**Vision-guided welding cell with three arms**

**Who needs it**
- We are a contract welding company that builds and repairs its own equipment and sets it up in rented halls.
- Small batches of steel frames take us longer to position and teach than to weld.

**What it is**
- One arm handles, one welds and one scans, round a perforated table.

**Goals**
- Find the part and its joints anywhere on the work area, without teaching by hand.
- Weld unattended at up to 200 A.
- Place loose parts of up to 5 kg, and steady larger frames while they are welded.

**Targets**
- 20 cells a year.
- Work area of at least 1.8 × 0.9 m. Torch and gripper reach every point of it at table level, from above.
- Payload at the tool faces: handling arm 50 kg, welding arm 10 kg, scanning arm 10 kg.
- Floor space of at most 6.0 × 4.5 m with the arms parked.
- Total mass of at most 6 t.
- Direct cost below €180,000 a cell, with all tooling paid off by the first year's cells.

**Must fit**
- Our fixtures: 50 mm holes at 150 mm pitch.
- Tool faces to ISO 9409-1.
- 400 V three-phase supply.
- We may not drill the hall's floor. The ceiling, 4.09 m above it, takes light bolted equipment only.

**Safety**
- The hall provides the fence.
- One stop command halts all arms and the arc. A gripped part stays gripped.

**Environment and service**
- Indoors, with spatter and grinding dust.
- An arm removed for repair goes back to its taught place.
- Optics near the arc are renewed on shift, without recalibration.

## Design

**Three arms that share one table**

The table is 1,000 × 2,000 mm, with 6 × 13 holes on the fixture grid. I put the welding arm 1,300 mm left of its centre and the handling arm 1,750 mm right, so each comes over the work from its own side.

The far corner of the work area is √(1,750² + 900²) = 1,968 mm from the welding arm's first axis. With axis 6 upright, the wrist stands 544 mm above the wire's end. A 790 mm lower arm and a 1,138 mm line from elbow to wrist then reach 2,005 mm. For the handling arm the corner is 2,377 mm away. Its 850 and 1,229 mm reach 2,417 mm with the gripper pointing down.

Hanging the large arms would free the floor, but the handling arm weighs about 665 kg and the ceiling takes only light equipment. Only two cameras hang there.

**A deck instead of anchors**

Separate ballast plates could hold the arms up, but nothing would keep their distances. One deck of 5,200 × 3,900 mm does both. Its weight resists 3,600 × 9.81 × 1.95 = 69 kN m, against 11 kN m at the handling shoulder's peak.

Solid steel 90 mm thick would weigh 14 t. Skins of 12 and 8 mm weigh 5.2 × 3.9 × 0.020 × 7,850 = 3.2 t, and nine 70 mm box joists hold them apart. A 20 mm pad on bearers spreads the load under each arm.

**Handling arm: weight stays behind the elbow**

Axes 1 to 3 have servos that drive straight into cycloidal reducers. Axis 2 runs at 171 × 102 / 6 = 2,907 rpm, within the motor's 3,000. Its 50 kg load asks 50 × 9.81 × 2.25 = 1,100 N m, and the links about 2,700 more by estimate, against 4,500 rated. At axis 3 the load asks 686 N m of 2,200.

Wrist servos could sit at the wrist. Three of 7 kg there would add 21 × 9.81 × 1.22 = 251 N m at the elbow. I put them behind the elbow and drive through three concentric shafts of 30, 20 and 12 mm. The thinnest carries 430 / 57 = 7.5 N m at peak, or 22 MPa before its keyway is counted. The outer shaft turns axis 4's reducer. Bevel gears and belts carry the other two on to axes 5 and 6.

Axis 4 gives 220 N m. With the wrist bent sideways, 50 kg may therefore lie about 280 mm ahead of the flange, less what the wrist itself takes.

Base, turret and link are ductile iron for stiffness. Beyond the elbow the castings are A356, because each kilogram at the wrist costs 20 N m at the shoulder.

**Welding arm: cables through the middle**

Axes 1 and 4 turn on hollow reducers, with offset motors and gear pairs, so the harness rises through the axes. A fixed tube keeps it off each spinning input. At axis 4 a crossed roller bearing of 110 × 126 mm takes the forearm's tilt off the strain wave reducer. At shoulder and elbow the harness passes in conduit loops. The elbow's is 570 mm long and needs about 470 mm when the arm is stretched.

Ten kilograms ask 199 N m of axis 2's 860 and 121 of axis 3's 390. Axis 5 gives 22 N m, so a full 10 kg must lie within about 120 mm of the flange, less what the hand itself takes.

**Scanning arm: one joint in three sizes**

Six equal large joints would load the shoulder with needless mass. I use two large, one medium and three small modules, each with a hollow 100:1 strain wave reducer, frameless motor, brake and drive board. Two aluminium tubes make the long links.

A spring-applied pin catches a star that can slip, so a stop at speed does not break the reducer. In the large joint the star slips at 2 × 0.3 × 15.5 mm × 394 N = 3.7 N m, or 370 N m at the arm. Gravity asks about 290 N m with 10 kg at full stretch. That is under the joint's 333 peak but over its 137 rated.

**Gripper, work and arc current**

A geared servo turns one jaw against a fixed one: 100 N m / 0.16 m = 625 N at the tips. Its brake holds the grip when power drops.

Current returns through a magnetic clamp, the table and a 50 mm² lead. An 8 mm bakelite plate and six bushes insulate the gripper, so no current crosses the arm's bearings.

Three stops hold the frame, each on two bolts one table pitch apart, and a thrust screw on the first presses the work against the other two.

**What 20 a year allows**

The cost aim speaks against dies and moulds. At an assumed €10,000, a mould would add €500 to a cover used once per cell. Hollow covers are therefore printed in PA12, which allows wells and posts without draft. The two large arms' links and the scanning joints' housings are sand cast, with cored rooms and machining only at seats and holes. Plates and flat lids are laser cut, and hubs and flanges are turned. Both stereo heads use the same printed case.

Servos, reducers, bearings, torch, feeder and welding supply are bought.

**Cables**

The handling harness loops round the base's column and runs through the link. Two clamps hold it on the forearm. The scanning arm chains 48 V and its bus from board to board through the hollow shafts. The torch cable is 1,340 mm long in a free bow; the wrist's ranges need about 1,150 mm.

**Assembly and service**

The deck is welded face down in the hall and turned over. Table and arms follow, then cabinets, desk and cameras. Scanning modules are built on the bench, and their caps close last, after the cables are plugged in.

Each arm stands on a round pin and a diamond pin, which return it to its place. On the torch's head, a cover glass sits in a frame with its own four screws, so the head stays put when the glass is changed.

**Check against the brief**

- **Work area and reach:** met, with the other arms moved aside. Torch 2,005 mm for 1,968; gripper 2,417 for 2,377.
- **Vision everywhere:** to be tested. The scanning arm reaches 1,300 mm, and the farthest corner is 1,877 mm from its base. There the ceiling cameras and the torch's head must do.
- **Arc:** not shown yet. The torch is rated at 250 A and the supply at 350 A, but their duty cycles at 200 A have to be checked against the longest run of seams. Unattended welding is missed, since spatter clogs the nozzle and there is no torch cleaner. One must be added; its place, which the torch must reach and the other arms and overhanging frames must clear, has to be worked out.
- **Parts of 5 kg, steadying of frames:** to be tested on real surfaces, with 625 N at the tips.
- **Handling payload, 50 kg:** met by estimate at axis 2, 3,800 N m of 4,500, within the load distance above. At axis 3 the forearm's own weight has still to be added to the load's 686 N m.
- **Welding payload, 10 kg:** to be tested at full stretch, where the links' own weight adds to the load's 199 N m.
- **Scanning payload, 10 kg:** missed as a lasting load at full stretch; the joints hold it only within their peak. Axes 2 and 3 need larger reducers and motors, axis 2's rated above 290 N m, and axis 2 a firmer brake; their added weight has to be worked in.
- **Floor space:** met, 5,200 × 3,979 mm. The desk and its stop button overhang the deck by 79 mm.
- **Mass:** open. The estimate is 5.4 t, which leaves 0.6 t for the controllers and for what the changes named here add; their weights have to be summed.
- **Volume and cost:** the processes suit 20 a year; not costed. Bought units, making and a twentieth of all tooling must be added up against the €180,000.
- **Fixture grid, tool faces, undrilled floor, light ceiling load:** met, with 50 mm holes at 150 mm pitch, faces to ISO 9409-1-100-6-M8, 63-4-M6 and 50-4-M6, a deck that stands by its weight, and two cameras on one post.
- **400 V supply:** to be tested. The switchgear and servo amplifiers inside the cabinets are still to be laid out.
- **Stop and grip:** to be tested. Buttons on the desk and both cabinets have leads for two channels; the circuit behind them, which halts the arms and the arc, is not drawn and must be designed first.
- **Dust and spatter:** missed. The joints' outputs are sealed and the cabinets' slots are filtered, but the grommets in their floors stand open round the cables, and the scanning joints' caps leave an open gap of 0.3 mm. Slit bushes must close the floors round the cables, and gaskets the caps; the bushes' holes for all leads and the gaskets' squeeze have to be worked out.
- **Return of an arm, change of glass:** to be tested.

Four weak spots remain. Travel is limited only in software, and the gripper can reach the ceiling cameras and the person at the desk. A safety-rated monitor must cut the arms' power before they come near either; the stopping distance has to be worked out. From rest, a scanning joint can turn 0.9° before its pin catches, which is 20 mm at full stretch. Eight spokes on the star instead of four would halve this; whether the pin still drops between them at speed has to be worked out. The welded deck is too large to move whole through an ordinary gate, and its 3.6 t could crush someone when turned over under this ceiling. It must become two bolted halves, each 5.2 / 2 = 2.6 m high on edge; the joint has to be worked out.

None of these changes is in the model that follows. Its release waits for the stop circuit, the arms' monitor, the two-part deck, the dust seals, the torch cleaner and the scanning arm's larger reducers, larger motors, firmer brake and new stars.

design.py (build123d, millimetres) builds the pieces and their assembly, and ends with product, the parts list, where each made piece names the folder of its shop programs. Its other words: bodies: what moves as one, the first standing still; joins: how the copies of a body hold; joints: a tree, each at 0 in the pose drawn; flexible: thin and springy; couples: gears, screws, belts and cables; cables: drawn only; order: each copy with the way it comes from, and how far; show: about six seconds of the product at work; stands: false if it is held, hung or bolted down; mounted: what a wall, door or bench holds; prop: only held or worked on; yearly: how many are made in a year; spec: the ratings, loads, sizes and flows of such a product; drives: what moves each axis; tools: tool points with their payload. Part 1 of 8:

FILE: design.py
"""Vision-guided welding cell: a handling arm, a welding arm and a scanning arm round a perforated table."""

import math
from bisect import bisect
from collections import defaultdict, namedtuple
from contextlib import contextmanager
from functools import cache
from itertools import accumulate

from build123d import *


# ---------------------------------------------------------------- sizes of the whole cell
DECK = 90  # top of the deck above the floor
STOCK = 3  # machining allowance on castings
LEAD = 0.5  # lead-in chamfer of seats, spigots and shaft ends
EDGE_BREAK, SMALL_HOLE = 0.25, 25  # on cut edges of sheet and plate that a hand meets; the largest hole that goes without
SLIP = 0.03  # a pilot is so much under its seat
TIGHT = 0.02  # interference of a press fit
BOND = 0.06  # play of a bonded seat
EASY = 0.12  # play of a spigot that goes into a milled bore by hand

PITCH = {3: 0.5, 4: 0.7, 5: 0.8, 6: 1, 8: 1.25, 10: 1.5, 12: 1.75, 16: 2, 20: 2.5}
TAP_DRILL = {3: 2.5, 4: 3.3, 5: 4.2, 6: 5, 8: 6.8, 10: 8.5, 12: 10.2, 16: 14, 20: 17.5}
CLEAR = {3: 3.4, 4: 4.5, 5: 5.5, 6: 6.6, 8: 9, 10: 11, 12: 13.5, 16: 17.5, 20: 22}
HEAD = {3: 5.5, 4: 7, 5: 8.5, 6: 10, 8: 13, 10: 16, 12: 18, 16: 24, 20: 30}  # ISO 4762
KEY = {3: 2.5, 4: 3, 5: 4, 6: 5, 8: 6, 10: 8, 12: 10, 16: 14, 20: 17}
SUNK = 2.24  # ISO 10642 head, in thread diameters
POINT = 140  # of the carbide drills

X, Y, Z = Vector(1, 0, 0), Vector(0, 1, 0), Vector(0, 0, 1)
ORIGIN = (0, 0, 0)
UP = (Align.CENTER, Align.CENTER, Align.MIN)
DOWN = (Align.CENTER, Align.CENTER, Align.MAX)
CUT = Mode.SUBTRACT


# ---------------------------------------------------------------- planes and patterns
def facing(way, at=ORIGIN):
    """The plane at a point that looks along an axis."""
    return Plane(at, x_dir=Y if abs(way.X) > 0.9 else X, z_dir=way)


def polar(r, angle):
    return r * math.cos(math.radians(angle)), r * math.sin(math.radians(angle))


def ring(pcd, n, start=None):
    """A bolt circle that straddles the x axis, unless it is given a start."""
    return [polar(pcd / 2, (180 / n if start is None else start) + 360 * k / n) for k in range(n)]


def corners(a, b, at=(0, 0)):
    return [(at[0] + i * a / 2, at[1] + j * b / 2) for i in (-1, 1) for j in (-1, 1)]


def shifted(points, at):
    return [(x + at[0], y + at[1]) for x, y in points]


def radial(r, z, n):
    """Planes that look outward from a cylinder about z."""
    return [Plane((x, y, z), x_dir=Z, z_dir=(x, y, 0)) for x, y in ring(2 * r, n)]


# ---------------------------------------------------------------- features, added to the part that is being built
def spun(points):
    """The solid of an outline of (radius, height) points about z."""
    return Solid.revolve(Face(Wire.make_polygon([(r, 0, z) for r, z in points])), 360, Axis.Z)


def drum(plane, *rows, mode=Mode.ADD):
    """A round body through (diameter, height) rows."""
    add(plane * spun([(0, rows[0][1]), *((d / 2, z) for d, z in rows), (0, rows[-1][1])]), mode=mode)


def rod(plane, d, z0, z1, mode=Mode.ADD):
    with Locations(plane.offset(min(z0, z1))):
        Cylinder(d / 2, abs(z1 - z0), align=UP, mode=mode)


def block(xs, ys, zs, r=0, mode=Mode.ADD):
    """A box between three pairs of limits, with all edges rounded to r."""
    box = Solid.make_box(xs[1] - xs[0], ys[1] - ys[0], zs[1] - zs[0], Plane((xs[0], ys[0], zs[0])))
    add(box.fillet(r, box.edges()) if r else box, mode=mode)


def outline(points, r=0):
    with BuildSketch() as shape:
        Polygon(*points, align=None)
        if r:
            fillet(shape.vertices(), r)
    return shape.sketch.face()


def prism(plane, points, z0, z1, r=0, mode=Mode.ADD):
    """A polygon with corners of radius r, extruded between two heights."""
    add(plane * Solid.extrude(outline(points, r).moved(Pos(0, 0, z0)), (0, 0, z1 - z0)), mode=mode)


def taper(plane, *levels, mode=Mode.ADD):
    """A ruled loft through (height, polygon, corner radius) levels."""
    add(plane * Solid.make_loft([outline(points, r).outer_wire().moved(Pos(0, 0, z)) for z, points, r in levels], ruled=True), mode=mode)


def oblong(x0, x1, y0, y1):
    return [(x0, y0), (x1, y0), (x1, y1), (x0, y1)]


def octagon(a, b, cut):
    """a by b, with the corners cut back."""
    x, y = a / 2, b / 2
    return [(x, cut - y), (x, y - cut), (x - cut, y), (cut - x, y), (-x, y - cut), (-x, cut - y), (cut - x, -y), (x - cut, -y)]


def pierce(plane, d, points, z0, z1):
    add([plane * Solid.make_cylinder(d / 2, abs(z1 - z0), Plane((x, y, min(z0, z1)))) for x, y in points], mode=CUT)


# A machined side of a piece: its plane looks at the tool, and heights count from it.
Side = namedtuple("Side", "name plane cuts")
# All above z is cut away within d. mouth: height of the lead-in of a fit; keep: a spigot that stays; size: an oblong with corners of diameter d;
# back: a face that looks away from the tool, cut by a disc of this width through the bore keep.
Seat = namedtuple("Seat", "name d z mouth at keep size back", defaults=(None, (0, 0), 0, None, 0))
# kind: "tap" (blind), "tap through", "drill", "ream", or "sink" for a countersunk screw; size: the thread or the diameter.
Holes = namedtuple("Holes", "name kind size z depth points")
ABOVE = 400  # how far a cut is open toward the tool
JIG_POINT = 118  # of the drills that go before a reamer


def seat_cutter(seat):
    r, top = seat.d / 2, seat.z + ABOVE
    if seat.back:
        return Solid.make_cylinder(r, seat.back, Plane.XY.offset(seat.z - seat.back))
    if seat.size:
        with BuildPart() as pocket:
            with BuildSketch(Plane.XY.offset(seat.z)):
                RectangleRounded(*seat.size, r)
            extrude(amount=ABOVE)
        return pocket.part.solid()
    wall = [(r, top)] if seat.mouth is None else [(r, seat.mouth - LEAD), (r + LEAD, seat.mouth), (r + LEAD, top)]
    return spun([(seat.keep / 2, seat.z), (r, seat.z), *wall, (seat.keep / 2, top)])


def hole_cutter(holes):
    m, z, end = holes.size, holes.z, holes.z - holes.depth - (holes.kind == "ream")
    if holes.kind == "ream":
        core = m / 2 - 0.1
        return spun([(0, z + STOCK), (m / 2, z + STOCK), (m / 2, end), (core, end), (0, end - core / math.tan(math.radians(JIG_POINT / 2)))])
    if holes.kind == "tap":
        core, floor = TAP_DRILL[m] / 2, end - 2 * PITCH[m]
        return spun([(0, z + STOCK), (m / 2, z + STOCK), (m / 2, end), (core, end), (core, floor), (0, floor - core / math.tan(math.radians(POINT / 2)))])
    if holes.kind == "sink":
        head, shank = SUNK * m / 2, CLEAR[m] / 2
        return spun([(0, z + 1), (head + 1, z + 1), (shank, z - head + shank), (shank, end), (0, end)])
    return spun([(0, z + STOCK), (m / 2, z + STOCK), (m / 2, end), (0, end - m / 2 / math.tan(math.radians(POINT / 2)))])


def machine(sides):
    """Cuts the seats and holes of the machined sides."""
    seats = [[seat_cutter(c).moved(side.plane.location * Pos(*c.at)) for c in side.cuts if isinstance(c, Seat)] for side in sides]
    holes = [hole_cutter(c).moved(side.plane.location * Pos(*at)) for side in sides for c in side.cuts if isinstance(c, Holes) for at in c.points]
    for cutters in filter(None, (*seats, holes)):
        add(cutters, mode=CUT)


def spot_faces(name, d, z, points):
    return [Seat(name, d, z, at=point) for point in points]


def mastering_mark(way, at):
    """A dimple. Those on two links line up at the zero of their axis, where its encoder is set; on axis 6 the flange's pin hole is the second"""
    return Side("mastering mark", facing(way, at), [Holes("mastering mark", "drill", 3, 0, 1.5, [(0, 0)])])


def casting(skin, room, sides):
    """The cast body, less what its cores form, with its machined sides."""
    add(skin)
    add(room, mode=CUT)
    machine(sides)


# A turned piece from z = start: steps of (diameter, up to z), or (diameter, diameter, up to z) for a cone, outside and inside.
Turned = namedtuple("Turned", "start outer inner", defaults=((),))


def contour(start, steps, sense):
    """(radius, z) points of the outside (sense 1) or the bore (-1), with every standing corner chamfered."""
    points, z = [], start
    for k, step in enumerate(steps):
        r0, r1, end = step[0] / 2, step[-2] / 2, step[-1]
        low = r0 and r0 == r1 and (k == 0 or sense * (r0 - steps[k - 1][-2] / 2) > LEAD + 0.2)
        high = r1 and r0 == r1 and (k == len(steps) - 1 or sense * (r1 - steps[k + 1][0] / 2) > LEAD + 0.2)
        points += [(r0 - sense * LEAD, z), (r0, z + LEAD)] if low else [(r0, z)]
        points += [(r1, end - LEAD), (r1 - sense * LEAD, end)] if high else [(r1, end)]
        z = end
    return [p for k, p in enumerate(points) if k == 0 or p != points[k - 1]]


def turn(piece):
    bore = contour(piece.start, piece.inner or [(0, piece.outer[-1][-1])], -1)
    with BuildSketch(Plane.XZ) as half:
        Polygon(*contour(piece.start, piece.outer, 1), *bore[::-1], align=None)
    revolve(half.sketch, Axis.Z)


# ---------------------------------------------------------------- sculpted links
def link_section(x, y0, y1, z0, z1, n, mid, slope):
    """The outline across X at x. n: 2 an ellipse, 6 nearly square. Both halves lean in from the parting at mid by slope."""
    y, half, edges = (y0 + y1) / 2, (y1 - y0) / 2, []
    for high in (z1 - mid, z0 - mid):
        lean = min(slope * abs(high), 0.6 * half)
        turns = [k * math.pi / 400 for k in range(401)]
        rise = [abs(math.sin(t)) ** (2 / n) if 0 < k < 400 else 0 for k, t in enumerate(turns)]
        fine = [Vector(x, y + (half - lean * r) * math.copysign(abs(math.cos(t)) ** (2 / n), math.cos(t)), mid + high * r) for t, r in zip(turns, rise)]
        run = [0, *accumulate((b - a).length for a, b in zip(fine, fine[1:]))]
        spots = [(bisect(run, s := run[-1] * k / 12) - 1, s) for k in range(1, 12)]
        points = [fine[0], *(fine[i] + (fine[i + 1] - fine[i]) * ((s - run[i]) / (run[i + 1] - run[i])) for i, s in spots), fine[-1]]
        ways = [Vector(0, -lean, way * high).normalized() * (run[-1] / 12) for way in (1, -1)]
        edges.append(Edge.make_spline(points, ways, parameters=list(range(13)), scale=False))
    return Wire(edges)


def even(rows, count=14):
    """Rows at even steps, on curves that pass through the given ones and never overshoot them."""
    steps = [b[0] - a[0] for a, b in zip(rows, rows[1:])]
    rates = [[(v - u) / h for u, v in zip(a, b)] for a, b, h in zip(rows, rows[1:], steps)]
    slopes = [rates[0], *([2 * p * q / (p + q) if p * q > 0 else 0 for p, q in zip(a, b)] for a, b in zip(rates, rates[1:])), rates[-1]]
    out = []
    for i in range(count):
        s, k = i * sum(steps) / (count - 1), 0
        while k < len(steps) - 1 and s > steps[k]:
            s, k = s - steps[k], k + 1
        t, h = s / steps[k], steps[k]
        out.append([(1 + 2 * t) * (1 - t) ** 2 * a + t * (1 - t) ** 2 * h * p + t * t * (3 - 2 * t) * b + t * t * (t - 1) * h * q for a, b, p, q in zip(rows[k], rows[k + 1], slopes[k], slopes[k + 1])])
    return out


def sculpt(rows, wall=0, at=Plane.XY, draft=2):
    """A smooth solid along X through rows (x, y0, y1, z0, z1, n, parting); with wall, the room inside it."""
    def slope(k, i):
        a, b = rows[max(k - 1, 0)], rows[min(k + 1, len(rows) - 1)]
        return (b[i] - a[i]) / (b[0] - a[0])
    inset = [(r[0], *(r[i] + wall * math.hypot(1, slope(k, i)) * (1 if i % 2 else -1) for i in range(1, 5)), *r[5:]) for k, r in enumerate(rows)]
    return Solid.make_loft([at * link_section(*r, math.tan(math.radians(draft))) for r in even(inset)])


# ---------------------------------------------------------------- the record of what goes where, and in which order
PLACES, BODIES = defaultdict(list), defaultdict(list, cell=[])
ORDER, JOINS, JOINTS, COUPLES, DRIVES, TOOLS, CABLES = [], [], [], [], [], [], []
bench, SOCKETS = [ORDER], {}


def spot(place, point=ORIGIN):
    return [round(v, 4) for v in (place * Pos(*point)).position]


def heading(place, way=Z):
    return [round(v, 6) for v in (place * Pos(*way)).position - place.position]


def seated(frame, way, at=ORIGIN, spin=0):
    """The place in a link's frame of a piece whose z looks along way."""
    return frame * facing(way, at).location * Rot(0, 0, spin)


def copy_of(piece, body, place):
    PLACES[piece].append(place)
    BODIES[body].append(name := f"{piece}-{len(PLACES[piece])}")
    return name


def put(names, way, travel):
    bench[-1].append({"put": list(names), "from": way, "travel": travel})


def fit(piece, body, *places, way=Z, travel=120):
    """Puts copies of a piece in one step; they come from way, in the piece's own axes."""
    names = [copy_of(piece, body, place) for place in places]
    put(names, heading(places[0], way), travel)
    return names[0] if len(names) == 1 else names


def fit_unit(place, *parts, way=Z, travel=120):
    """Puts the (piece, body) parts of one bought unit."""
    names = [copy_of(piece, body, place) for piece, body in parts]
    put(names, heading(place, way), travel)
    return names


@contextmanager
def group(name, way, travel):
    """What is fitted inside is built on the bench, and then put as one."""
    bench.append([])
    yield
    steps = bench.pop()
    bench[-1].append({"group": name, "steps": steps})
    put([f"@{name}"], way, travel)


def screws(m, length, body, place, z, points, kind="Screw", travel=None):
    return fit(f"{kind} M{m}x{length}", body, *(place * Pos(x, y, z) for x, y in points), travel=travel or length + 4)


def anchors(m, length, place, z, points):
    """The screws of an arm's foot are brought in from the side, under what overhangs them."""
    for x, y in points:
        inward = [round(120 * v, 3) for v in heading(place, Vector(x, y).normalized())]
        bench[-1].append({"put": [copy_of(f"Screw M{m}x{length}", "cell", place * Pos(x, y, z))], "path": [[0, 0, length + 4], inward]})


def join(how, first, *others):
    JOINS.extend([first, other, how] for other in others)


def dowels(d, length, holder, body, place, z, points, way=Z):
    """Pressed into holder, with their middles at z"""
    join("press", holder, *(fit(f"Dowel {d}x{length}", body, place * Pos(x, y, z - length / 2), way=way, travel=length + 4) for x, y in points))


def diamond_pin(d, length, holder, body, place, z, at, pivot=(0, 0), way=Z):
    """It clocks a piece about the pilot or the round pin at pivot; its lands look across the line between the two"""
    seat = Plane(Vector(*at, z) - way * length / 2, x_dir=(Vector(at) - Vector(pivot)).cross(Z), z_dir=way)
    join("press", holder, fit(f"Diamond pin {d}x{length}", body, place * seat.location, travel=length + 4))


def pin_pair(d, length, holder, body, place, z, points, way=Z):
    """A round pin places a piece, and a diamond pin clocks it"""
    dowels(d, length, holder, body, place, z, points[:1], way)
    diamond_pin(d, length, holder, body, place, z, points[1], points[0], way)


def hinge(name, on, moves, place, limits=None, now=0):
    """A hinge about the place's z; limits are the controller's, and now is where it stands."""
    JOINTS.append({"name": name, "type": "hinge", "on": on, "moves": moves, "at": spot(place), "axis": heading(place)})
    if limits:
        JOINTS[-1]["range"] = [limit - now for limit in limits]


def couple(follows, driver, follower_copy, driver_copy, **how):
    COUPLES.append({"follows": follows, "drive": driver, "between": [follower_copy, driver_copy], **how})


def drive(joint, motor, rated, peak, speed, **more):
    DRIVES.append({"joint": joint, "by": list(motor), "rated": rated, "peak": peak, "speed": speed, "brake": True, **more})


def via(body, frame, *points):
    """Corners of a cable's way on one body, in the link's frame."""
    return [(body, (frame * Pos(*point)).position) for point in points]


def cable(d, *stretches, finish="black rubber", bend=3.2):
    """A cable along straight runs, with a bend of so many diameters' radius at each corner."""
    way = [corner for stretch in stretches for corner in stretch]
    runs = [(b - a).normalized() for (_, a), (_, b) in zip(way, way[1:])]
    through = [(*way[0], runs[0])]
    for (body, corner), into, out in zip(way[1:], runs, runs[1:]):
        half, r = math.radians(into.get_angle(out)) / 2, bend * d
        middle = [(body, corner + (out - into).normalized() * (r / math.cos(half) - r), (into + out).normalized())] if half > 0.4 else []
        through += [(body, corner - into * r * math.tan(half), into), *middle, (body, corner + out * r * math.tan(half), out)] if half > 0.02 else [(body, corner, out)]
    through.append((*way[-1], runs[-1]))
    CABLES.append({"d": d, "finish": finish, "through": [[body, [round(v, 2) for v in at], [round(v, 4) for v in run]] for body, at, run in through]})


def copies(piece, shape):
    return [place * shape for place in PLACES[piece]]


# ================================================================ standard parts and bought units
def make_screw(m, length):
    """ISO 4762, grade 12.9; on the arms all screws are fitted with threadlocker."""
    with BuildPart() as screw:
        drum(Plane.XY, (0.8 * m, -length), (m, 0.1 * m - length), (m, 0), (HEAD[m], 0), (HEAD[m], 0.9 * m), (HEAD[m] - 0.2 * m, m))
        with BuildSketch(Plane.XY.offset(m)):
            RegularPolygon(KEY[m] / 2, 6, major_radius=False)
        extrude(amount=-0.55 * m, mode=CUT)
    return screw.part


def make_sunk_screw(m, length):
    """ISO 10642."""
    with BuildPart() as screw:
        drum(Plane.XY, (0.8 * m, -length), (m, 0.1 * m - length), (m, (1 - SUNK) * m / 2), (SUNK * m, 0))
        with BuildSketch():
            RegularPolygon(0.31 * m, 6, major_radius=False)
        extrude(amount=-0.45 * m, mode=CUT)
    return screw.part


def make_set_screw(m, length):
    """ISO 4026."""
    with BuildPart() as screw:
        drum(Plane.XY, (0.75 * m, -length), (m, 0.12 * m - length), (m, 0))
        with BuildSketch():
            RegularPolygon(m / 4, 6, major_radius=False)
        extrude(amount=-0.45 * m, mode=CUT)
    return screw.part


def make_dowel(d, length):
    """ISO 2338, m6."""
    return make_turned(Turned(0, [(d + TIGHT / 2, length)]))


def make_diamond_pin(d, length):
    """An m6 shank, and a head 1% under size with two lands a fifth of it wide: the holes' distance may be off by d / 40."""
    land = d / 10
    with BuildPart() as pin:
        turn(Turned(0, [(d + TIGHT / 2, length / 2), (0.99 * d, length)]))
        for side in (-1, 1):
            prism(Plane.XY, [(-d / 2, side * land), (0, side * d / 3), (d / 2, side * land), (d / 2, side * d), (-d / 2, side * d)], length / 2, length, mode=CUT)
    return pin.part


def make_spring_pin(d, length):
    """ISO 8752, slotted, as it sits in its hole; it gives where two holes are a tenth out of line."""
    wall, slot = 1.5, 1
    with BuildPart() as pin:
        turn(Turned(0, [(d + TIGHT / 2, length)]))
        rod(Plane.XY, d - 2 * wall, 0, length, CUT)
        block((-slot / 2, slot / 2), (0, d), (0, length), mode=CUT)
    return pin.part


def make_nut(m, across, high, z=0):
    with BuildPart() as nut:
        with BuildSketch(Plane.XY.offset(z)):
            RegularPolygon(across / 2, 6, major_radius=False)
            Circle(m / 2, mode=CUT)
        extrude(amount=high)
    return nut.part


def threads(m, points, z, depth):
    """The tapped holes of a bought part; depth runs down from z."""
    return [{"male": False, "d": m, "pitch": PITCH[m], "from": [x, y, z], "to": [x, y, z - depth]} for x, y in points]


# Ball bearings: bore, outside, width
BEARINGS = {"688": (8, 16, 5), "6000": (10, 26, 8), "6001": (12, 28, 8), "6204": (20, 47, 14), "6804": (20, 32, 7), "6806": (30, 42, 7), "6810": (50, 65, 7), "6901": (12, 24, 6),
            "11008": (110, 126, 8)}  # the last has crossed rollers
NEEDLES = {"HK1210": (12, 16, 10), "HK2010": (20, 26, 10)}  # drawn cups
SHAFT_FLAT, FLAT_LENGTH = 0.5, 8  # ground on a shaft, under a set screw


def cut_flats(d, places, length=FLAT_LENGTH):
    """Flats on the +x side of a shaft about z, with their middles at places."""
    for z in places:
        block((d / 2 - SHAFT_FLAT, d), (-d / 2, d / 2), (z - length / 2, z + length / 2), mode=CUT)


# Parallel keys to DIN 6885, by the shaft's diameter; the sizes of hollow shafts take the low form. deep: the shaft's keyway.
# A key lies on the -x side and carries the torque; the set screw opposite only holds the hub along the shaft
Key = namedtuple("Key", "wide high long deep")
LOW_KEY = Key(5, 3, 12, 1.5)
KEYS = {8: Key(2, 2, 8, 1.2), 10: Key(3, 3, 10, 1.8), 12: Key(4, 4, 16, 2.5), 14: Key(5, 5, 25, 3), 19: Key(6, 6, 50, 3.5), 20: LOW_KEY, 22: LOW_KEY, 30: LOW_KEY, 35: Key(10, 8, 50, 5)}
KEY_PLAY = 0.3  # over a key's back


def make_key(key):
    with BuildPart() as part:
        with BuildSketch():
            SlotOverall(key.long, key.wide)
        extrude(amount=key.high)
    return part.part


def key_place(d, z):
    return Plane((KEYS[d].deep - d / 2, 0, z), x_dir=Z, z_dir=-X).location


def cut_keyways(d, places):
    """In a shaft about z, with their middles at places."""
    add([key_place(d, z) * make_key(KEYS[d]) for z in places], mode=CUT)


def keyway_floor(d):
    """Of a hub, from its axis."""
    return d / 2 + KEYS[d].high - KEYS[d].deep + KEY_PLAY


def cut_hub_keyway(d, z0, z1):
    block((-keyway_floor(d), 0), (-KEYS[d].wide / 2, KEYS[d].wide / 2), (z0, z1), mode=CUT)


def fit_key(d, body, place, z):
    fit("Key {}x{}x{}".format(*KEYS[d]), body, place * key_place(d, z), travel=KEYS[d].high + 1)


# Circlips to DIN 471: shaft, thickness, the groove's diameter and width, the ring's depth, and its lugs' height and holes
Circlip = namedtuple("Circlip", "d t groove wide deep lug eye")
CIRCLIP_12, CIRCLIP_25 = Circlip(12, 1, 11.5, 1.1, 1.8, 3.3, 1.7), Circlip(25, 1.2, 23.9, 1.3, 3, 4.4, 2)


def cut_groove(clip, z):
    add(spun(oblong(clip.groove / 2, clip.d, z, z + clip.wide)), mode=CUT)


def make_circlip(clip):
    inner, gap = clip.groove / 2, 0.15 * clip.d
    with BuildPart() as circlip:
        with BuildSketch():
            with Locations((0, 0.2 * clip.deep)):
                Circle(inner + 0.8 * clip.deep)
            with Locations((0, -inner - clip.lug)):
                Rectangle(gap + 4 * clip.eye, clip.lug + clip.eye, align=(Align.CENTER, Align.MIN))
            Circle(inner, mode=CUT)
            Rectangle(gap, 4 * inner, align=(Align.CENTER, Align.MAX), mode=CUT)
            with Locations(*((side * (gap / 2 + clip.eye), -inner - 0.45 * clip.lug) for side in (-1, 1))):
                Circle(clip.eye / 2, mode=CUT)
        extrude(amount=clip.t)
    return circlip.part


def make_bearing_ring(number, outer):
    bore, outside, width = BEARINGS[number]
    split = bore + 0.325 * (outside - bore)
    with BuildPart() as race:
        Cylinder((outside + TIGHT / 2 if outer else split) / 2, width, align=UP)
        Hole((split + 0.1 if outer else bore - TIGHT / 2) / 2)
        chamfer(race.edges().filter_by(GeomType.CIRCLE).group_by(SortBy.RADIUS)[-1 if outer else 0], 0.3)
        if outer:
            for z in (0, width):  # the seals lie below the faces
                rod(Plane.XY, outside - 0.3 * (outside - bore), z - 0.3, z + 0.3, CUT)
    return race.part


def make_needle_bearing(number):
    bore, outside, width = NEEDLES[number]
    with BuildPart() as cup:
        Cylinder((outside + TIGHT) / 2, width, align=UP)
        Hole((bore + SLIP) / 2)
    return cup.part


def fit_bearing(number, place, shaft_body, housing_body, way=Z, travel=120):
    return fit_unit(place, (f"Bearing {number} inner", shaft_body), (f"Bearing {number} outer", housing_body), way=way, travel=travel)


# AC servos with brake, absolute encoder and a keyed shaft. The flange face lies on z = 0 and the shaft points up.
Servo = namedtuple("Servo", "name flange plate pilot pcd m shaft reach key length")
SERVO_MAIN = Servo("Main servo", 180, 18, 114.3, 200, 12, 35, 58, KEYS[35], 285)  # the standard 180 flange; 3000 rpm at the most
SERVO_ELBOW = SERVO_MAIN._replace(name="Elbow servo", length=230)
SERVO_WRIST = Servo("Wrist servo", 110, 12, 95, 130, 8, 19, 58, KEYS[19], 228)
SERVO_130 = Servo("Servo 130", 130, 12, 110, 145, 8, 22, 45, KEYS[19], 162)
SERVO_90 = Servo("Servo 90", 90, 8, 80, 100, 6, 14, 35, KEYS[14], 125)
SERVO_60 = Servo("Servo 60", 60, 7, 50, 70, 5, 14, 35, KEYS[14], 96)
PILOT = 3  # height of a servo's pilot


def shaft_end(servo, z0, z1, mode=Mode.ADD):
    """A servo's shaft with its key, or the socket that takes it."""
    with BuildSketch(Plane.XY.offset(z0)) as end:
        Circle(servo.shaft / 2)
        with Locations((servo.key.deep - servo.shaft / 2, 0)):
            Rectangle(servo.key.high, servo.key.wide, align=(Align.MAX, Align.CENTER))
    extrude(end.sketch, z1 - z0, mode=mode)


def servo_rotor(servo, gap):
    """Rows of the rotor: encoder disc, brake disc and magnet drum on the shaft."""
    a, length, d = servo.flange, servo.length, servo.shaft
    steps = [(0.4 * a, 0.93, 0.9), (d, 0.9, 0.8), (0.62 * a, 0.8, 0.76), (d, 0.76, 0.66), (0.52 * a, 0.66, 0.2)]
    rows = [(wide + 2 * gap, -share * length + (gap if wide != d else -gap) * way) for wide, *ends in steps for share, way in zip(ends, (-1, 1))]
    return [*rows, (d + 2 * gap, -0.2 * length + gap), (d + 2 * gap, PILOT + 1)]


def make_servo_case(servo):
    a, length = servo.flange, servo.length
    cut = a - (servo.pcd - HEAD[servo.m] - 3) / math.sqrt(2)  # the corners clear the screw heads
    with BuildPart() as case:
        prism(Plane.XY, octagon(a, a, 0.07 * a), -servo.plate, 0)
        prism(Plane.XY, octagon(a - 2, a - 2, cut - 1), -0.84 * length, -servo.plate)
        prism(Plane.XY, octagon(0.88 * a, 0.88 * a, 0.25 * a), -length, -0.84 * length)  # encoder cap
        rod(Plane.XY, servo.pilot - SLIP, 0, PILOT)
        block((-0.14 * a, 0.14 * a), (0.4 * a, a / 2 + 0.13 * a), (-0.83 * length, -0.68 * length))  # keyed power and encoder sockets
        pierce(Plane.XY, CLEAR[servo.m], ring(servo.pcd, 4), -servo.plate, 0)
        drum(Plane.XY, *servo_rotor(servo, 0.4), mode=CUT)
    return case.part


def make_servo_rotor(servo):
    with BuildPart() as rotor:
        drum(Plane.XY, *servo_rotor(servo, 0))
        shaft_end(servo, PILOT + 1, servo.reach)
    return rotor.part


def socket(axis, approach):
    """The last run of a lead to the sockets of an axis's servo, from the side or from the front; in the servo's axes."""
    body, place, servo = SOCKETS[axis]
    face = [math.copysign(half, v) if v else 0 for v, half in zip(approach, (0.14 * servo.flange, 0, 0.075 * servo.length))]
    return via(body, place * Pos(0, 0.565 * servo.flange, -0.755 * servo.length), approach, face)


def servo_seat(servo, z, wall, at=(0, 0), spin=0):
    points = shifted(ring(servo.pcd, 4, 45 + spin), at)
    return [Seat("servo pilot", servo.pilot, z - wall, z, at), Holes("servo screws", "tap", servo.m, z, 1.5 * servo.m + 2, points)]


def fit_servo(servo, place, body, rotor, travel=120):
    SOCKETS[rotor.removesuffix(" rotor")] = body, place, servo
    return fit_unit(place, (servo.name, body), (f"{servo.name} rotor", rotor), way=-Z, travel=travel)


def bolt_servo(servo, place, body):
    length = {12: 35, 8: 25, 6: 16, 5: 14}[servo.m]
    screws(servo.m, length, body, place * Rot(180, 0, 0), servo.plate, ring(servo.pcd, 4))


# Reducers, sealed and filled with grease. The flange seats on z = 0, the output looks up and the input down
# od, ft: flange; pcd, n, m: its screws; body: pilot; depth, outz: length below and above the seat; outd, opcd, on, om: output and its screws;
# shaft, tail: input and how far it stands out; bore: free for cables or shafts; servo: the shaft that its socket takes;
# flat, keyway: the length of the one on the input, and the middle of the other from its end; shoulder: diameter of a step on the input, and its distance from that end.
# The output screws pass the drive's peak torque by friction (0.15); on the bend reducer, whose screws hold in aluminium, two spring pins share it.
Reducer = namedtuple("Reducer", "name od ft pcd n m body depth outz outd opcd on om shaft tail bore servo flat keyway shoulder", defaults=(0, None, 0, 0, None))
RV_MAIN = Reducer("Main reducer", 315, 25, 292, 12, 12, 264, 55, 75, 220, 170, 12, 16, 56, 22, servo=SERVO_MAIN)
RV_TURRET = RV_MAIN._replace(name="Turret reducer")  # the same frame, with a lower ratio
RV_ELBOW = Reducer("Elbow reducer", 240, 20, 220, 12, 10, 196, 43, 57, 160, 120, 12, 12, 50, 109, servo=SERVO_ELBOW)
WAVE_ROLL = Reducer("Roll reducer", 160, 14, 144, 12, 6, 128, 40, 32, 116, 100, 12, 8, 44, 24, 30)
RV_BEND = Reducer("Bend reducer", 130, 10, 116, 8, 6, 100, 8, 36, 84, 68, 12, 6, 12, 26, flat=26, keyway=12.5)  # bolts pass through its carrier
RV_FLANGE = Reducer("Flange reducer", 130, 10, 116, 8, 6, 100, 22, 24, 84, 48, 8, 8, 20, 89, flat=23, keyway=16.5, shoulder=(27, 41))
RV_SWIVEL = Reducer("Swivel reducer", 246, 36, 224, 8, 10, 200, 30, 56, 184, 160, 12, 10, 42, 8, 29)  # its input stands out above the output
RV_SHOULDER = Reducer("Shoulder reducer", 186, 18, 170, 12, 8, 150, 30, 50, 124, 92, 12, 10, 36, 9, servo=SERVO_130)
RV_FOREARM = Reducer("Forearm reducer", 146, 14, 132, 8, 6, 116, 27, 38, 96, 68, 8, 10, 26, 7, servo=SERVO_90)
WAVE_FLAT = Reducer("Wrist reducer", 80, 7, 71, 8, 3, 62, 14, 16, 52, 40, 6, 4, 22, 19, 10, flat=19, keyway=9.5)
WAVE_HAND = Reducer("Hand reducer", 80, 7, 71, 8, 3, 62, 14, 16, 52, 31, 6, 4, 10, 48, flat=12, keyway=6.5, shoulder=(14, 30))
WAVE_32 = Reducer("Wave 32", 147, 11, 132, 8, 5, 115, 32.5, 25, 97, 72, 8, 6, 54, 7, 36)
WAVE_25 = Reducer("Wave 25", 115, 9, 102, 8, 4, 90, 27.5, 21, 76, 57, 8, 5, 42, 6, 29)
WAVE_TWIST = WAVE_25._replace(name="Twist reducer")
WAVE_17 = Reducer("Wave 17", 84, 7, 74, 8, 3, 64, 28.5, 20, 54, 40, 6, 4, 32, 7, 19)
BEND_PINS, BEND_PIN, BEND_HEADS = ring(RV_BEND.opcd, 2, 0), (8, 20), 3  # two of its twelve places; its screws' heads are sunk to this height
GUARD_TUBE, TUBE_SEAL = 25, (32, 4)  # keeps a harness off a hollow input; the lip seal between the two keeps the gears' grease in
GEAR_SCREWS = ring(35.5, 6)  # M3, in the input end of the reducers that take a gear wheel
ROLL_GRIP = 30  # of the outer wrist shaft in the roll reducer
RUN = 0.8  # on the diameter, between the parts of a reducer
RECESS = 2  # depth of the pilot that takes a reducer's output
WASHER_T = 1.6  # ISO 7092, M10


def output_points(reducer):
    points = ring(reducer.opcd, reducer.on, 0 if reducer in (WAVE_ROLL, RV_BEND) else None)
    return [at for at in points if at not in BEND_PINS]


def seal_level(r):
    """Of the lip seal, in the end of the input that looks away from the gear wheel."""
    return -r.depth if r is RV_SWIVEL else r.outz - 1 - TUBE_SEAL[1]


def make_tube_seal():
    outside, wide = TUBE_SEAL
    with BuildPart() as seal:
        Cylinder((outside + TIGHT) / 2, wide, align=UP)
        drum(Plane.XY, (GUARD_TUBE + 2, 0), (GUARD_TUBE - BOND, wide / 2), (GUARD_TUBE + 2, wide), mode=CUT)
    return seal.part


def make_reducer_case(r):
    with BuildPart() as case:
        turn(Turned(-r.depth, [(r.body - SLIP, 0), (r.od, r.ft), (r.body - SLIP, r.outz - RECESS - 1)]))
        rod(Plane.XY, r.outd + RUN, -r.depth, r.outz, CUT)
        rod(Plane.XY, (r.body + r.outd) / 2 + RUN, -0.4, r.ft + 0.4, CUT)  # ring of pins or teeth, between the main bearings
        pierce(Plane.XY, CLEAR[r.m], ring(r.pcd, r.n), 0, r.ft)
    return case.part


def make_reducer_output(r):
    with BuildPart() as output:
        turn(Turned(0.5 - r.depth, [(r.outd - SLIP, 0), ((r.body + r.outd) / 2, r.ft), (r.outd - SLIP, r.outz)], [(r.shaft + RUN, r.outz)]))
        rod(Plane.XY, r.shaft + 8 + RUN, -0.4, r.ft + 0.4, CUT)
        if r is RV_BEND:
            pierce(Plane.XY, CLEAR[r.om], output_points(r), -r.depth, r.outz)
            pierce(Plane.XY, HEAD[r.om] + 1, output_points(r), -r.depth, BEND_HEADS)
            pierce(Plane.XY, BEND_PIN[0], BEND_PINS, -r.depth, r.outz)
            pierce(Plane.XY, CLEAR[BEND_PIN[0]], BEND_PINS, -r.depth, r.outz - BEND_PIN[1] / 2 - 1)  # the pins are driven in from behind
        else:
            pierce(Plane.XY, r.om, output_points(r), r.outz - 2 * r.om, r.outz)
    return output.part


def make_reducer_input(r):
    low, top = (-r.depth, r.outz + r.tail) if r is RV_SWIVEL else (-r.depth - r.tail, r.outz - 1)
    with BuildPart() as shaft:
        turn(Turned(low, [(r.shaft, 0), (r.shaft + 8, r.ft), (r.shaft, top)], [(r.bore, top)] if r.bore else ()))  # with its eccentric or wave generator
        if r.servo:
            shaft_end(r.servo, low, low + r.servo.reach - 4, CUT)  # every servo's shaft ends 2 or more short of the floor
        if r in (RV_SWIVEL, WAVE_TWIST):
            pierce(Plane.XY, 3, GEAR_SCREWS, *((top - 8, top) if r is RV_SWIVEL else (low, low + 8)))
            rod(Plane.XY, TUBE_SEAL[0], seal_level(r), seal_level(r) + TUBE_SEAL[1], CUT)
        if r.shoulder:  # the pinion's bearing stops on it; the reducer's own bearings hold it endwise
            rod(Plane.XY, r.shoulder[0], low + r.shoulder[1], -r.depth - 1)
        if r.flat:
            cut_flats(r.shaft, [low + r.flat / 2], r.flat)
            cut_keyways(r.shaft, [low + r.keyway])
        if r is WAVE_ROLL:  # the keyway that the outer shaft drives by, and the seat of the middle shaft's bearing
            cut_hub_keyway(r.bore, low, low + ROLL_GRIP)
            rod(Plane.XY, BEARINGS["6804"][1], top - BEARINGS["6804"][2], top, CUT)
        for z in (low, top - BEARINGS["688"][2]) if r is WAVE_FLAT else ():  # seats of the cross shaft's bearings
            rod(Plane.XY, BEARINGS["688"][1], z, z + BEARINGS["688"][2], CUT)
    return shaft.part


def output_threads(r):
    return threads(r.om, output_points(r), r.outz, 2 * r.om)


def gear_threads(r):
    return threads(3, GEAR_SCREWS, r.outz + r.tail, 8) if r is RV_SWIVEL else threads(3, GEAR_SCREWS, -r.depth - r.tail, -8)


def case_seat(r, z=0):
    """The bore and the threads that take a reducer's case on the face at z."""
    return [Seat("reducer bore", r.body, z - r.depth - 1.5, z), Holes("reducer screws", "tap", r.m, z, 2 * r.m + 1, ring(r.pcd, r.n))]


def output_seat(r, z, wall, points=None):
    """The pilot and the holes that take a reducer's output on the floor at z."""
    return [Seat("output pilot", r.outd, z, z + RECESS), Holes("output screws", "drill", CLEAR[r.om], z, wall + 1, points or output_points(r))]


def stock_length(least):
    return next(n for n in (6, 8, 10, 12, 14, 16, 20, 25, 30, 35, 45, 50, 55, 60, 65, 70, 80) if n >= least)


def fit_reducer(r, place, case_body, output_body, input_body, way=Z, travel=160):
    return fit_unit(place, (f"{r.name} case", case_body), (f"{r.name} output", output_body), (f"{r.name} input", input_body), way=way, travel=travel)


def bolt_case(r, place, body):
    screws(r.m, stock_length(r.ft + 1.35 * r.m), body, place, r.ft, ring(r.pcd, r.n))


def bolt_output(r, place, body, wall, points=None, travel=None):
    screws(r.om, stock_length(wall + 1.1 * r.om), body, place, r.outz + wall, points or output_points(r), travel=travel)


def bolt_on_washers(r, place, body, wall):
    """Hard washers keep the screws' heads from sinking into an aluminium hub."""
    fit("Washer", body, *(place * Pos(x, y, r.outz + wall) for x, y in output_points(r)), travel=20)
    bolt_output(r, place, body, wall + WASHER_T)


# Toothed belt stages, all 1 to 1
Belt = namedtuple("Belt", "pitch teeth width hub m")  # teeth: of each pulley; hub: its length; m: its set screw
BELT_ARM, BELT_WRIST, BELT_SMALL = Belt(5, 32, 15, 9, 5), Belt(5, 24, 15, 9, 5), Belt(3, 36, 9, 7, 4)
SET_SCREW = 5  # length of every set screw


def pulley_tip(belt):
    return belt.teeth * belt.pitch / math.pi / 2 - 0.115 * belt.pitch


def pulley_hub(belt):
    return 2 * round(pulley_tip(belt) - 0.75 * belt.pitch)


def hub_middle(belt):
    """From the belt's middle to the set screw."""
    return belt.width / 2 + 1 + belt.hub / 2


def hub_places(belt, bore):
    """Heights of a pulley's set screw and key; on the two hollow wrist shafts they keep off the needle cups."""
    return {20: (0, 0), 30: (-hub_middle(belt), -9.5)}.get(bore, (-hub_middle(belt), -4))


def make_pulley(belt, bore, flanged):
    """The belt's middle lies on z = 0 and the hub below; a servo's pulley has no flanges, so that it slides into its belt."""
    tip, half, deep = pulley_tip(belt), belt.width / 2 + 1, 0.42 * belt.pitch
    with BuildPart() as pulley:
        with BuildSketch(Plane.XY.offset(-half)):
            Circle(tip)
            with PolarLocations(tip, belt.teeth):
                Rectangle(2 * deep, 0.62 * belt.pitch, mode=CUT)
        extrude(amount=2 * half)
        rod(Plane.XY, pulley_hub(belt), -half - belt.hub, -half)
        for z in (-half, half - 0.7) if flanged else ():
            rod(Plane.XY, 2 * tip + 0.8 * belt.pitch, z, z + 0.7)
        Hole(bore / 2)
        cut_hub_keyway(bore, -half - belt.hub, half)
        rod(facing(X, (0, 0, hub_places(belt, bore)[0])), belt.m, 0, tip, CUT)
    return pulley.part


def side_thread(m, z, outside, bore):
    return [{"male": False, "d": m, "pitch": PITCH[m], "from": [outside / 2, 0, z], "to": [bore / 2, 0, z]}]


def pulley_thread(belt, bore):
    return side_thread(belt.m, hub_places(belt, bore)[0], pulley_hub(belt), bore)


def make_belt(belt, span):
    """Round a pulley at the origin and one at x = span, which is a whole number of pitches."""
    tip, deep, half = pulley_tip(belt) + 0.02, 0.3 * belt.pitch, 0.225 * belt.pitch
    turns = [90 + 360 * k / belt.teeth for k in range(belt.teeth // 2)]
    side = [((0, 0), a) for a in turns] + [((k * belt.pitch, 0), 270) for k in range(round(span / belt.pitch))]
    teeth = side + [((span - x, 0), a + 180) for (x, _), a in side]
    inside = [(Location((*at, 0), a) * Pos(r, y)).position for at, a in teeth for r, y in ((tip, -half), (tip - deep, -half), (tip - deep, half), (tip, half))]
    with BuildPart() as loop:
        with BuildSketch(mode=Mode.PRIVATE) as back:
            with Locations((span / 2, 0)):
                SlotCenterToCenter(span, 2 * tip + 0.7 * belt.pitch)
        extrude(Face(back.wire(), [Wire.make_polygon(inside)]).moved(Pos(0, 0, -belt.width / 2)), belt.width, dir=Z, clean=False)
    return loop.part


def lock(m, body, place, z, radius, travel=16):
    """A set screw along x, with its tip on the shaft."""
    fit(f"Set screw M{m}x{SET_SCREW}", body, seated(place, X, (radius + SET_SCREW, 0, z)), travel=travel)


def fit_pulley(piece, belt, body, place, bore, way=Z, servo=False):
    """A servo comes with its key, and has no flat."""
    screw, key = hub_places(belt, bore)
    if not servo:
        fit_key(bore, body, place, key)
    name = fit(piece, body, place, way=way, travel=90)
    lock(belt.m, body, place, screw, bore / 2 - SHAFT_FLAT * (not servo))
    return name


# Belt tensioners: a roller on an arm, which is swung into the belt's back and clamped by its screw; drawn just touching.
# stand: from the seat to the belt's middle
Tensioner = namedtuple("Tensioner", "name belt roller stand arm m")


def tensioner_at(t, x):
    return x, math.ceil(10 * (pulley_tip(t.belt) + 0.35 * t.belt.pitch + 0.02)) / 10 + t.roller / 2


def make_tension_arm(t):
    with BuildPart() as arm:
        with BuildSketch():
            with Locations((t.arm / 2, 0)):
                SlotCenterToCenter(t.arm, 2 * t.m + 3)
            Circle(CLEAR[t.m] / 2, mode=CUT)
        extrude(amount=t.m - 1)
        rod(facing(Z, (t.arm, 0, 0)), t.roller / 2, 0, t.stand + t.belt.width / 2 + 1)
    return arm.part


def make_tension_roller(t):
    return make_spacer(t.roller, t.roller / 2 + 0.1, t.belt.width + 2)


def fit_tensioner(t, body, face, x):
    place = face * Pos(*tensioner_at(t, x))
    roller = copy_of(f"Tension roller {t.roller}", body, place * Pos(t.arm, 0, t.stand - t.belt.width / 2 - 1))
    put([copy_of(t.name, body, place), roller], heading(place), 50)
    screws(t.m, stock_length(2.5 * t.m - 1), body, place, t.m - 1, [(0, 0)], travel=50)


# Mitre gears, packed in grease. Each lies against a ground spacer, which sets its backlash, and that against a bearing which stops on a shoulder.
# The cones' apex lies at the origin and the hub above it
Mitre = namedtuple("Mitre", "module teeth face hub back m")  # back: mounting distance; m: set screw
MITRE_LARGE, MITRE_SMALL = Mitre(2, 22, 9, 32, 40, 5), Mitre(1, 24, 5, 18, 22, 4)


def mitre_toe(gear):
    """From the apex to the face at the small end of the teeth."""
    cone = gear.module * gear.teeth / math.sqrt(2)
    return round((cone + 1.8 * gear.module) / math.sqrt(2) * (1 - gear.face / cone), 1)


def make_mitre_gear(gear, bore):
    m, cone = gear.module, gear.module * gear.teeth / math.sqrt(2)  # cone: from the apex to the pitch circle, and the radius of the back cone
    toe = 1 - gear.face / cone

    def point(high, across=0.0, share=1.0):
        return Vector((cone + high) / math.sqrt(2), across, (cone - high) / math.sqrt(2)) * share

    def gap(high):  # half the width of the gap between two involute teeth
        alpha = math.acos(min(cone * math.cos(math.radians(20)) / (cone + high), 1))
        return (cone + high) * ((math.pi * m / 4 + 0.05 * m) / cone + math.tan(alpha) - alpha - math.tan(math.radians(20)) + math.radians(20))

    heights = [-1.25 * m, -0.3 * m, 0.4 * m, 1.2 * m]
    flanks = [(h, gap(h)) for h in heights] + [(h, -gap(h)) for h in heights[::-1]]
    near, far = ([point(h, w, share) for h, w in flanks] for share in (toe - 0.08, 1.08))
    walls = [near, far, *([near[k - 1], near[k], far[k], far[k - 1]] for k in range(len(flanks)))]
    cutter = Solid(Shell([Face(Wire.make_polygon(wall)) for wall in walls]))
    rim = [point(-1.8 * m, 0, toe), point(m, 0, toe), point(m), point(-2.2 * m)]
    with BuildPart() as wheel:
        add(spun([(bore / 2, mitre_toe(gear)), (rim[0].X, mitre_toe(gear)), *((p.X, p.Z) for p in rim[1:]), (gear.hub / 2, rim[-1].Z), (gear.hub / 2, gear.back), (bore / 2, gear.back)]))
        with PolarLocations(0, gear.teeth, 90 / gear.teeth):
            add(cutter, mode=CUT)
        cut_hub_keyway(bore, 0, gear.back)
        rod(facing(X, (0, 0, gear.back - gear.m)), gear.m, 0, gear.hub, CUT)
    return wheel.part


def mitre_thread(gear, bore):
    return side_thread(gear.m, gear.back - gear.m, gear.hub, bore)


def mitre_key(gear, bore):
    return gear.back - LEAD - KEYS[bore].long / 2


def fit_mitre(gear, body, place, bore, spacer, travel=60):
    """spacer: its length, up to the next bearing."""
    if spacer:
        fit(f"Gear spacer {bore}x{spacer}", body, place * Pos(0, 0, gear.back), way=-Z, travel=travel + spacer)
    fit_key(bore, body, place, mitre_key(gear, bore))
    name = fit(f"Mitre gear {bore}", body, place, way=-Z, travel=travel)
    lock(gear.m, body, place, gear.back - gear.m, bore / 2 - SHAFT_FLAT)
    return name


def mitre_place(frame, apex, own, other):
    """A mitre gear with its hub toward own, turned to mesh with the one whose axis lies along other."""
    return frame * Plane(apex, x_dir=other, z_dir=own).location


def make_spacer(outside, bore, length):
    with BuildPart() as spacer:
        Cylinder(outside / 2, length, align=UP)
        Hole(bore / 2)
    return spacer.part


def make_turned(piece, sides=()):
    with BuildPart() as part:
        turn(piece)
        machine(sides)
    return part.part


def make_cross_shaft(piece, flats, keys):
    with BuildPart() as shaft:
        turn(piece)
        cut_flats(piece.outer[0][0], flats)
        cut_keyways(piece.outer[0][0], keys)
    return shaft.part


def make_tube(outside, wall, length, sides=()):
    with BuildPart() as tube:
        Cylinder(outside / 2, length, align=UP)
        if wall:
            Hole(outside / 2 - wall)
        machine(sides)
    return tube.part


def make_box_tube(across, wall, length, sides=()):
    with BuildPart() as tube:
        with BuildSketch():
            RectangleRounded(across, across, 1.5 * wall)
            RectangleRounded(across - 2 * wall, across - 2 * wall, wall / 2, mode=CUT)
        extrude(amount=length)
        machine(sides)
    return tube.part


def make_plate(points, t, r=0, holes=(), windows=(), sides=()):
    """Cut from sheet: an outline with corners of radius r, less (diameter, centres) holes and (polygon, radius) windows."""
    with BuildPart() as plate:
        with BuildSketch():
            add(outline(points, r))
            for d, centres in holes:
                with Locations(*centres):
                    Circle(d / 2, mode=CUT)
            for window in windows:
                add(outline(*window), mode=CUT)
        extrude(amount=t)
        machine(sides)
    return plate.part


def broken(blank):
    """The blank with its cut edges broken, as it is dressed by hand before it is welded or coated; small holes are only deburred."""
    faces_at = defaultdict(list)
    for face in blank.faces():
        for edge in face.edges():
            faces_at[edge].append(face)
    sharp = []
    for edge, faces in faces_at.items():
        if len(faces) == 2 and not (edge.is_closed and edge.length < math.pi * SMALL_HOLE):
            a, b = (face.normal_at(edge @ 0.5) for face in faces)
            if a.dot(b) < 0.9 and not blank.is_inside(edge @ 0.5 + (a - b) * 0.05):
                sharp.append(edge)
    with BuildPart() as piece:
        add(blank.chamfer(EDGE_BREAK, None, sharp))
    return piece.part


def make_disc(d, t, holes):
    with BuildPart() as disc:
        with BuildSketch():
            Circle(d / 2)
            for hole, centres in holes:
                with Locations(*centres):
                    Circle(hole / 2, mode=CUT)
        extrude(amount=t)
    return disc.part


def square(a, b=None):
    return oblong(-a / 2, a / 2, -(b or a) / 2, (b or a) / 2)


def tapped_through(m, t, points, name="threads"):
    return Side(name, Plane.XY, [Holes(name, "tap through", m, t, t + 0.5, points)])


def reamed_through(d, t, points):
    return Side("reamed holes", Plane.XY, [Holes("reamed holes", "ream", d, t, t + 0.5, points)])


# Boards on spacers, with their sizes
BOARD_T, BOARD_LIFT = 1.6, 8
MEASURING_BOARD, MEASURING_SCREWS = (90, 64), corners(80, 54)
MEASURING_SOCKETS = {"24 V": (-27, 24), "brakes": (22, 24)}
ENCODER_SOCKETS = [(-24 + 16 * column, -17 - 9 * row) for row in range(2) for column in range(4)]  # the first takes the controller's data lead


def make_measuring_board():
    """Encoder back-up cell, brake release and the encoders' sockets of an industrial arm."""
    return make_plate(square(*MEASURING_BOARD), BOARD_T, holes=[(3.2, MEASURING_SCREWS)])


def fit_measuring_board(arm, body, place):
    """On a wall whose inner face is the place's z = 0."""
    SOCKETS[f"{arm} board"] = place * Pos(0, 0, BOARD_LIFT + BOARD_T)
    fit("Spacer 8", body, *(place * Pos(x, y) for x, y in MEASURING_SCREWS), travel=20)
    fit("Measuring board", body, place * Pos(0, 0, BOARD_LIFT), travel=20)
    screws(3, 14, body, place, BOARD_LIFT + BOARD_T, MEASURING_SCREWS)


# Heavy-duty connector: bulkhead housing and hood; the housing's foot lies on z = 0
PLUG_SCREWS = corners(32, 110)
PLUG_CUTOUT, PLUG_DEEP = square(36, 86), 20
HARNESS, LINK_HARNESS = 28, 24  # the bundles of the handling arm's seven leads, and of the five that go on through its link


def make_bulkhead():
    with BuildPart() as housing:
        prism(Plane.XY, square(45, 122), 0, 4, 4)
        prism(Plane.XY, square(43, 96), 4, 28, 5)
        prism(Plane.XY, square(30, 80), 0, PLUG_DEEP, 3, CUT)
        pierce(Plane.XY, CLEAR[4], PLUG_SCREWS, 0, 4)
        block((-12, 12), (-36, 36), (28, 36))  # keyed insert
        block((-17, 17), (-18, 18), (-10, 4))  # grip frame, which takes the harness's pull off the contacts
        rod(Plane.XY, HARNESS, -10, 4, CUT)
    return housing.part


def make_hood():
    with BuildPart() as hood:
        taper(Plane.XY, (28, square(43, 96), 5), (70, square(43, 96), 5), (96, oblong(-19, 19, -46, 20), 5))
        block((-12, 12), (-36, 36), (28, 36), mode=CUT)
        drum(facing(Z, (0, -20, 0)), (36, 96), (36, 112), (32, 116), (32, 124))  # gland
        for x in (-25.5, 21.5):  # locking levers
            block((x, x + 4), (-34, 34), (30, 44))
    return hood.part


def fit_plug(body, place):
    fit_unit(place, ("Bulkhead", body), ("Hood", body), travel=40)
    screws(4, 8, body, place, 4, PLUG_SCREWS)

# ================================================================ handling arm
H_AT = (1750, 0, DECK)
H_OFFSET, H_SHOULDER, H_LINK, H_RISE, H_FORE, H_HAND = 350, 815, 850, 145, 1220, 170
H_LEAN, H_DIP, H_BEND = 41.5, 32.5, 32.5

H1 = Pos(H_AT) * Rot(0, 0, 180)
H2 = H1 * Pos(H_OFFSET, 0, H_SHOULDER) * Rot(0, -90 - H_LEAN, 0)
H3 = H2 * Pos(H_LINK, 0, 0) * Rot(0, 90 + H_LEAN + H_DIP, 0)
H4 = H3 * Pos(H_FORE, 0, H_RISE)
H5 = H4 * Rot(0, -H_BEND, 0)
H6 = H5 * Pos(H_HAND, 0, 0)

# ---------------------------------------------------------------- base
H_FOOT_D, H_FOOT, H_PAD, H_BARREL_TOP = 660, 38, 28, 478
# Holes that hold castings on the machine; those in a hub lie in a recess, under the reducer
H_TOOLING = ring(620, 2, 90)
HUB_TOOLING, HUB_RECESS, HUB_RECESS_DEEP = ring(26, 4), 44, 5
H_ANCHORS = [polar(306, a + b) for a in (0, 120, 240) for b in (-9, 9)]
H_DOWELS, H_DOWEL = ring(570, 2, 90), (12, 24)  # they find the arm's place on the deck again
H_SEAT_1 = 460  # of the axis 1 reducer, which hangs under the turret
H_COLUMN, H_COLUMN_WALL = H_SEAT_1 - RV_MAIN.outz, 32
H_BOX_X, H_BOX_Y, H_BOX_TOP = -352, 138, 300
H_PANEL, H_PANEL_Z, H_PANEL_T = 250, 165, 5
H_PANEL_SCREWS = corners(226, 226)
H_PANEL_PLANE = facing(-X, (H_BOX_X, 0, H_PANEL_Z))
# The connector box is cored out along the barrel: into its wings, under its roof and into the harness guard
H_WING_ROOM = [(-336, -206), (-210, -206), (-262, -120), (-262, 120), (-210, 206), (-336, 206)]
H_ROOF_ROOM = [(-333, -124), (-259, -124), (-284, -40), (-284, 40), (-259, 124), (-333, 124)]
H_GUARD_ROOM = [(-331, -112), (-268, -112), (-282, -58), (-302, -36), (-302, 108), (-313, 108), (-331, 58)]


@cache
def h_base_skin():
    with BuildPart() as skin:
        drum(Plane.XY, (H_FOOT_D + 2, -STOCK), (H_FOOT_D, H_FOOT - 8), (H_FOOT_D - 16, H_FOOT))
        for a in (0, 120, 240):  # sunk pads of the anchor bolts
            taper(Plane.XY.rotated((0, 0, a)), (H_PAD, oblong(270, 345, -70, 70), 0), (H_FOOT + 1, oblong(270, 345, -74, 74), 0), mode=CUT)
        drum(Plane.XY, (574, H_PAD - 1), (560, 355), (556, 359), (551, H_BARREL_TOP))
        prism(Plane.XY, oblong(H_BOX_X, -200, -H_BOX_Y, H_BOX_Y), 18, H_BOX_TOP, 10)  # connector box
        block((H_BOX_X + 4, -165), (-218, 218), (100, 275), 10)  # wings for the measuring board and the fuses
        drum(facing(-X, (H_BOX_X + 4, -182, 205)), (44, -2), (42, 8), (28, 8), (26, 22))  # boss on the far wing
        prism(Plane.XY, [(-345, -125), (-255, -125), (-255, -60), (-290, -30), (-290, 95), (-255, 125), (-320, 125), (-345, 60)], H_BOX_TOP - 1, 335, 6)  # harness guard
        block((-300, -250), (95, 125), (330, 440), 5)  # post behind the guard
    return skin.part


@cache
def h_base_room():
    under = H_COLUMN - H_COLUMN_WALL
    with BuildPart() as room:
        add(spun([(0, H_COLUMN + RECESS + STOCK), (124, H_COLUMN + RECESS + STOCK), (124, under - 8), (250, 34), (275, 34), (265, H_BARREL_TOP + 50), (0, H_BARREL_TOP + 50)]))
        drum(Plane.XY, (478, -50), (478, 28), (216, under))  # under the conical column that carries the reducer
        rod(Plane.XY, HUB_RECESS, H_COLUMN - HUB_RECESS_DEEP, H_BARREL_TOP)
        block((H_BOX_X - 50, -241), (-102, 102), (H_PANEL_Z - 102, H_PANEL_Z + 102), 10)
        prism(Plane.XY, H_WING_ROOM, 112, 263, 8)
        prism(Plane.XY, H_ROOF_ROOM, 255, H_BOX_TOP - 13, 6)
        prism(Plane.XY, H_GUARD_ROOM, 255, 322, 4)
    return room.part


H_BASE_SIDES = [
    Side("tooling", Plane.XY, [Holes("tooling holes", "drill", CLEAR[6], H_FOOT, H_FOOT + STOCK + 1, H_TOOLING),
                               Holes("tooling holes", "drill", CLEAR[6], H_COLUMN - HUB_RECESS_DEEP, H_COLUMN_WALL, HUB_TOOLING)]),
    Side("foot", facing(-Z), [Seat("foot", H_FOOT_D + 20, 0, keep=460), Holes("anchors", "drill", CLEAR[20], 0, H_FOOT, [(x, -y) for x, y in H_ANCHORS]),
                              Holes("dowels", "ream", H_DOWEL[0], 0, H_DOWEL[1] / 2, H_DOWELS)]),
    Side("column", Plane.XY, [Seat("column", 262, H_COLUMN + RECESS, keep=100), *output_seat(RV_MAIN, H_COLUMN, H_COLUMN_WALL)]),
    Side("connector box", H_PANEL_PLANE, [Holes("panel screws", "tap", 6, 0, 12, H_PANEL_SCREWS)]),
    mastering_mark(X, (276, 0, H_BARREL_TOP - 12)),
]


H_PLUG_AT, H_BOARD_AT = (78, 0), (-30, 20)
H_PANEL_SIDES = [tapped_through(4, H_PANEL_T, shifted(PLUG_SCREWS, H_PLUG_AT)), tapped_through(3, H_PANEL_T, shifted(MEASURING_SCREWS, H_BOARD_AT))]


def make_interface_panel():
    return make_plate(square(H_PANEL), H_PANEL_T, 8, [(CLEAR[6], H_PANEL_SCREWS)], [(shifted(PLUG_CUTOUT, H_PLUG_AT), 2)], H_PANEL_SIDES)


def make_handling_base():
    with BuildPart() as base:
        casting(h_base_skin(), h_base_room(), H_BASE_SIDES)
    return base.part


# ---------------------------------------------------------------- turret
H_RIM_D, H_RIM_Z, H_RIM, H_GAUGE_ANGLE = 636, 485, 24, 153
H_MOTOR_1, H_WELL_D = 545, 286
H_SEAT_2, H_MOTOR_2, H_BARREL_FACE, H_POCKET_D = -80, 5, 185, 240
H_WALL = 13
H_HARNESS_HOLE, H_BUSH_D = (-205, 0), 64  # in the floor, with a rubber bush that grips the harness
H_HARNESS_OUT = ((*H_HARNESS_HOLE, 572), (90, -330, 640))  # its run through the far wall
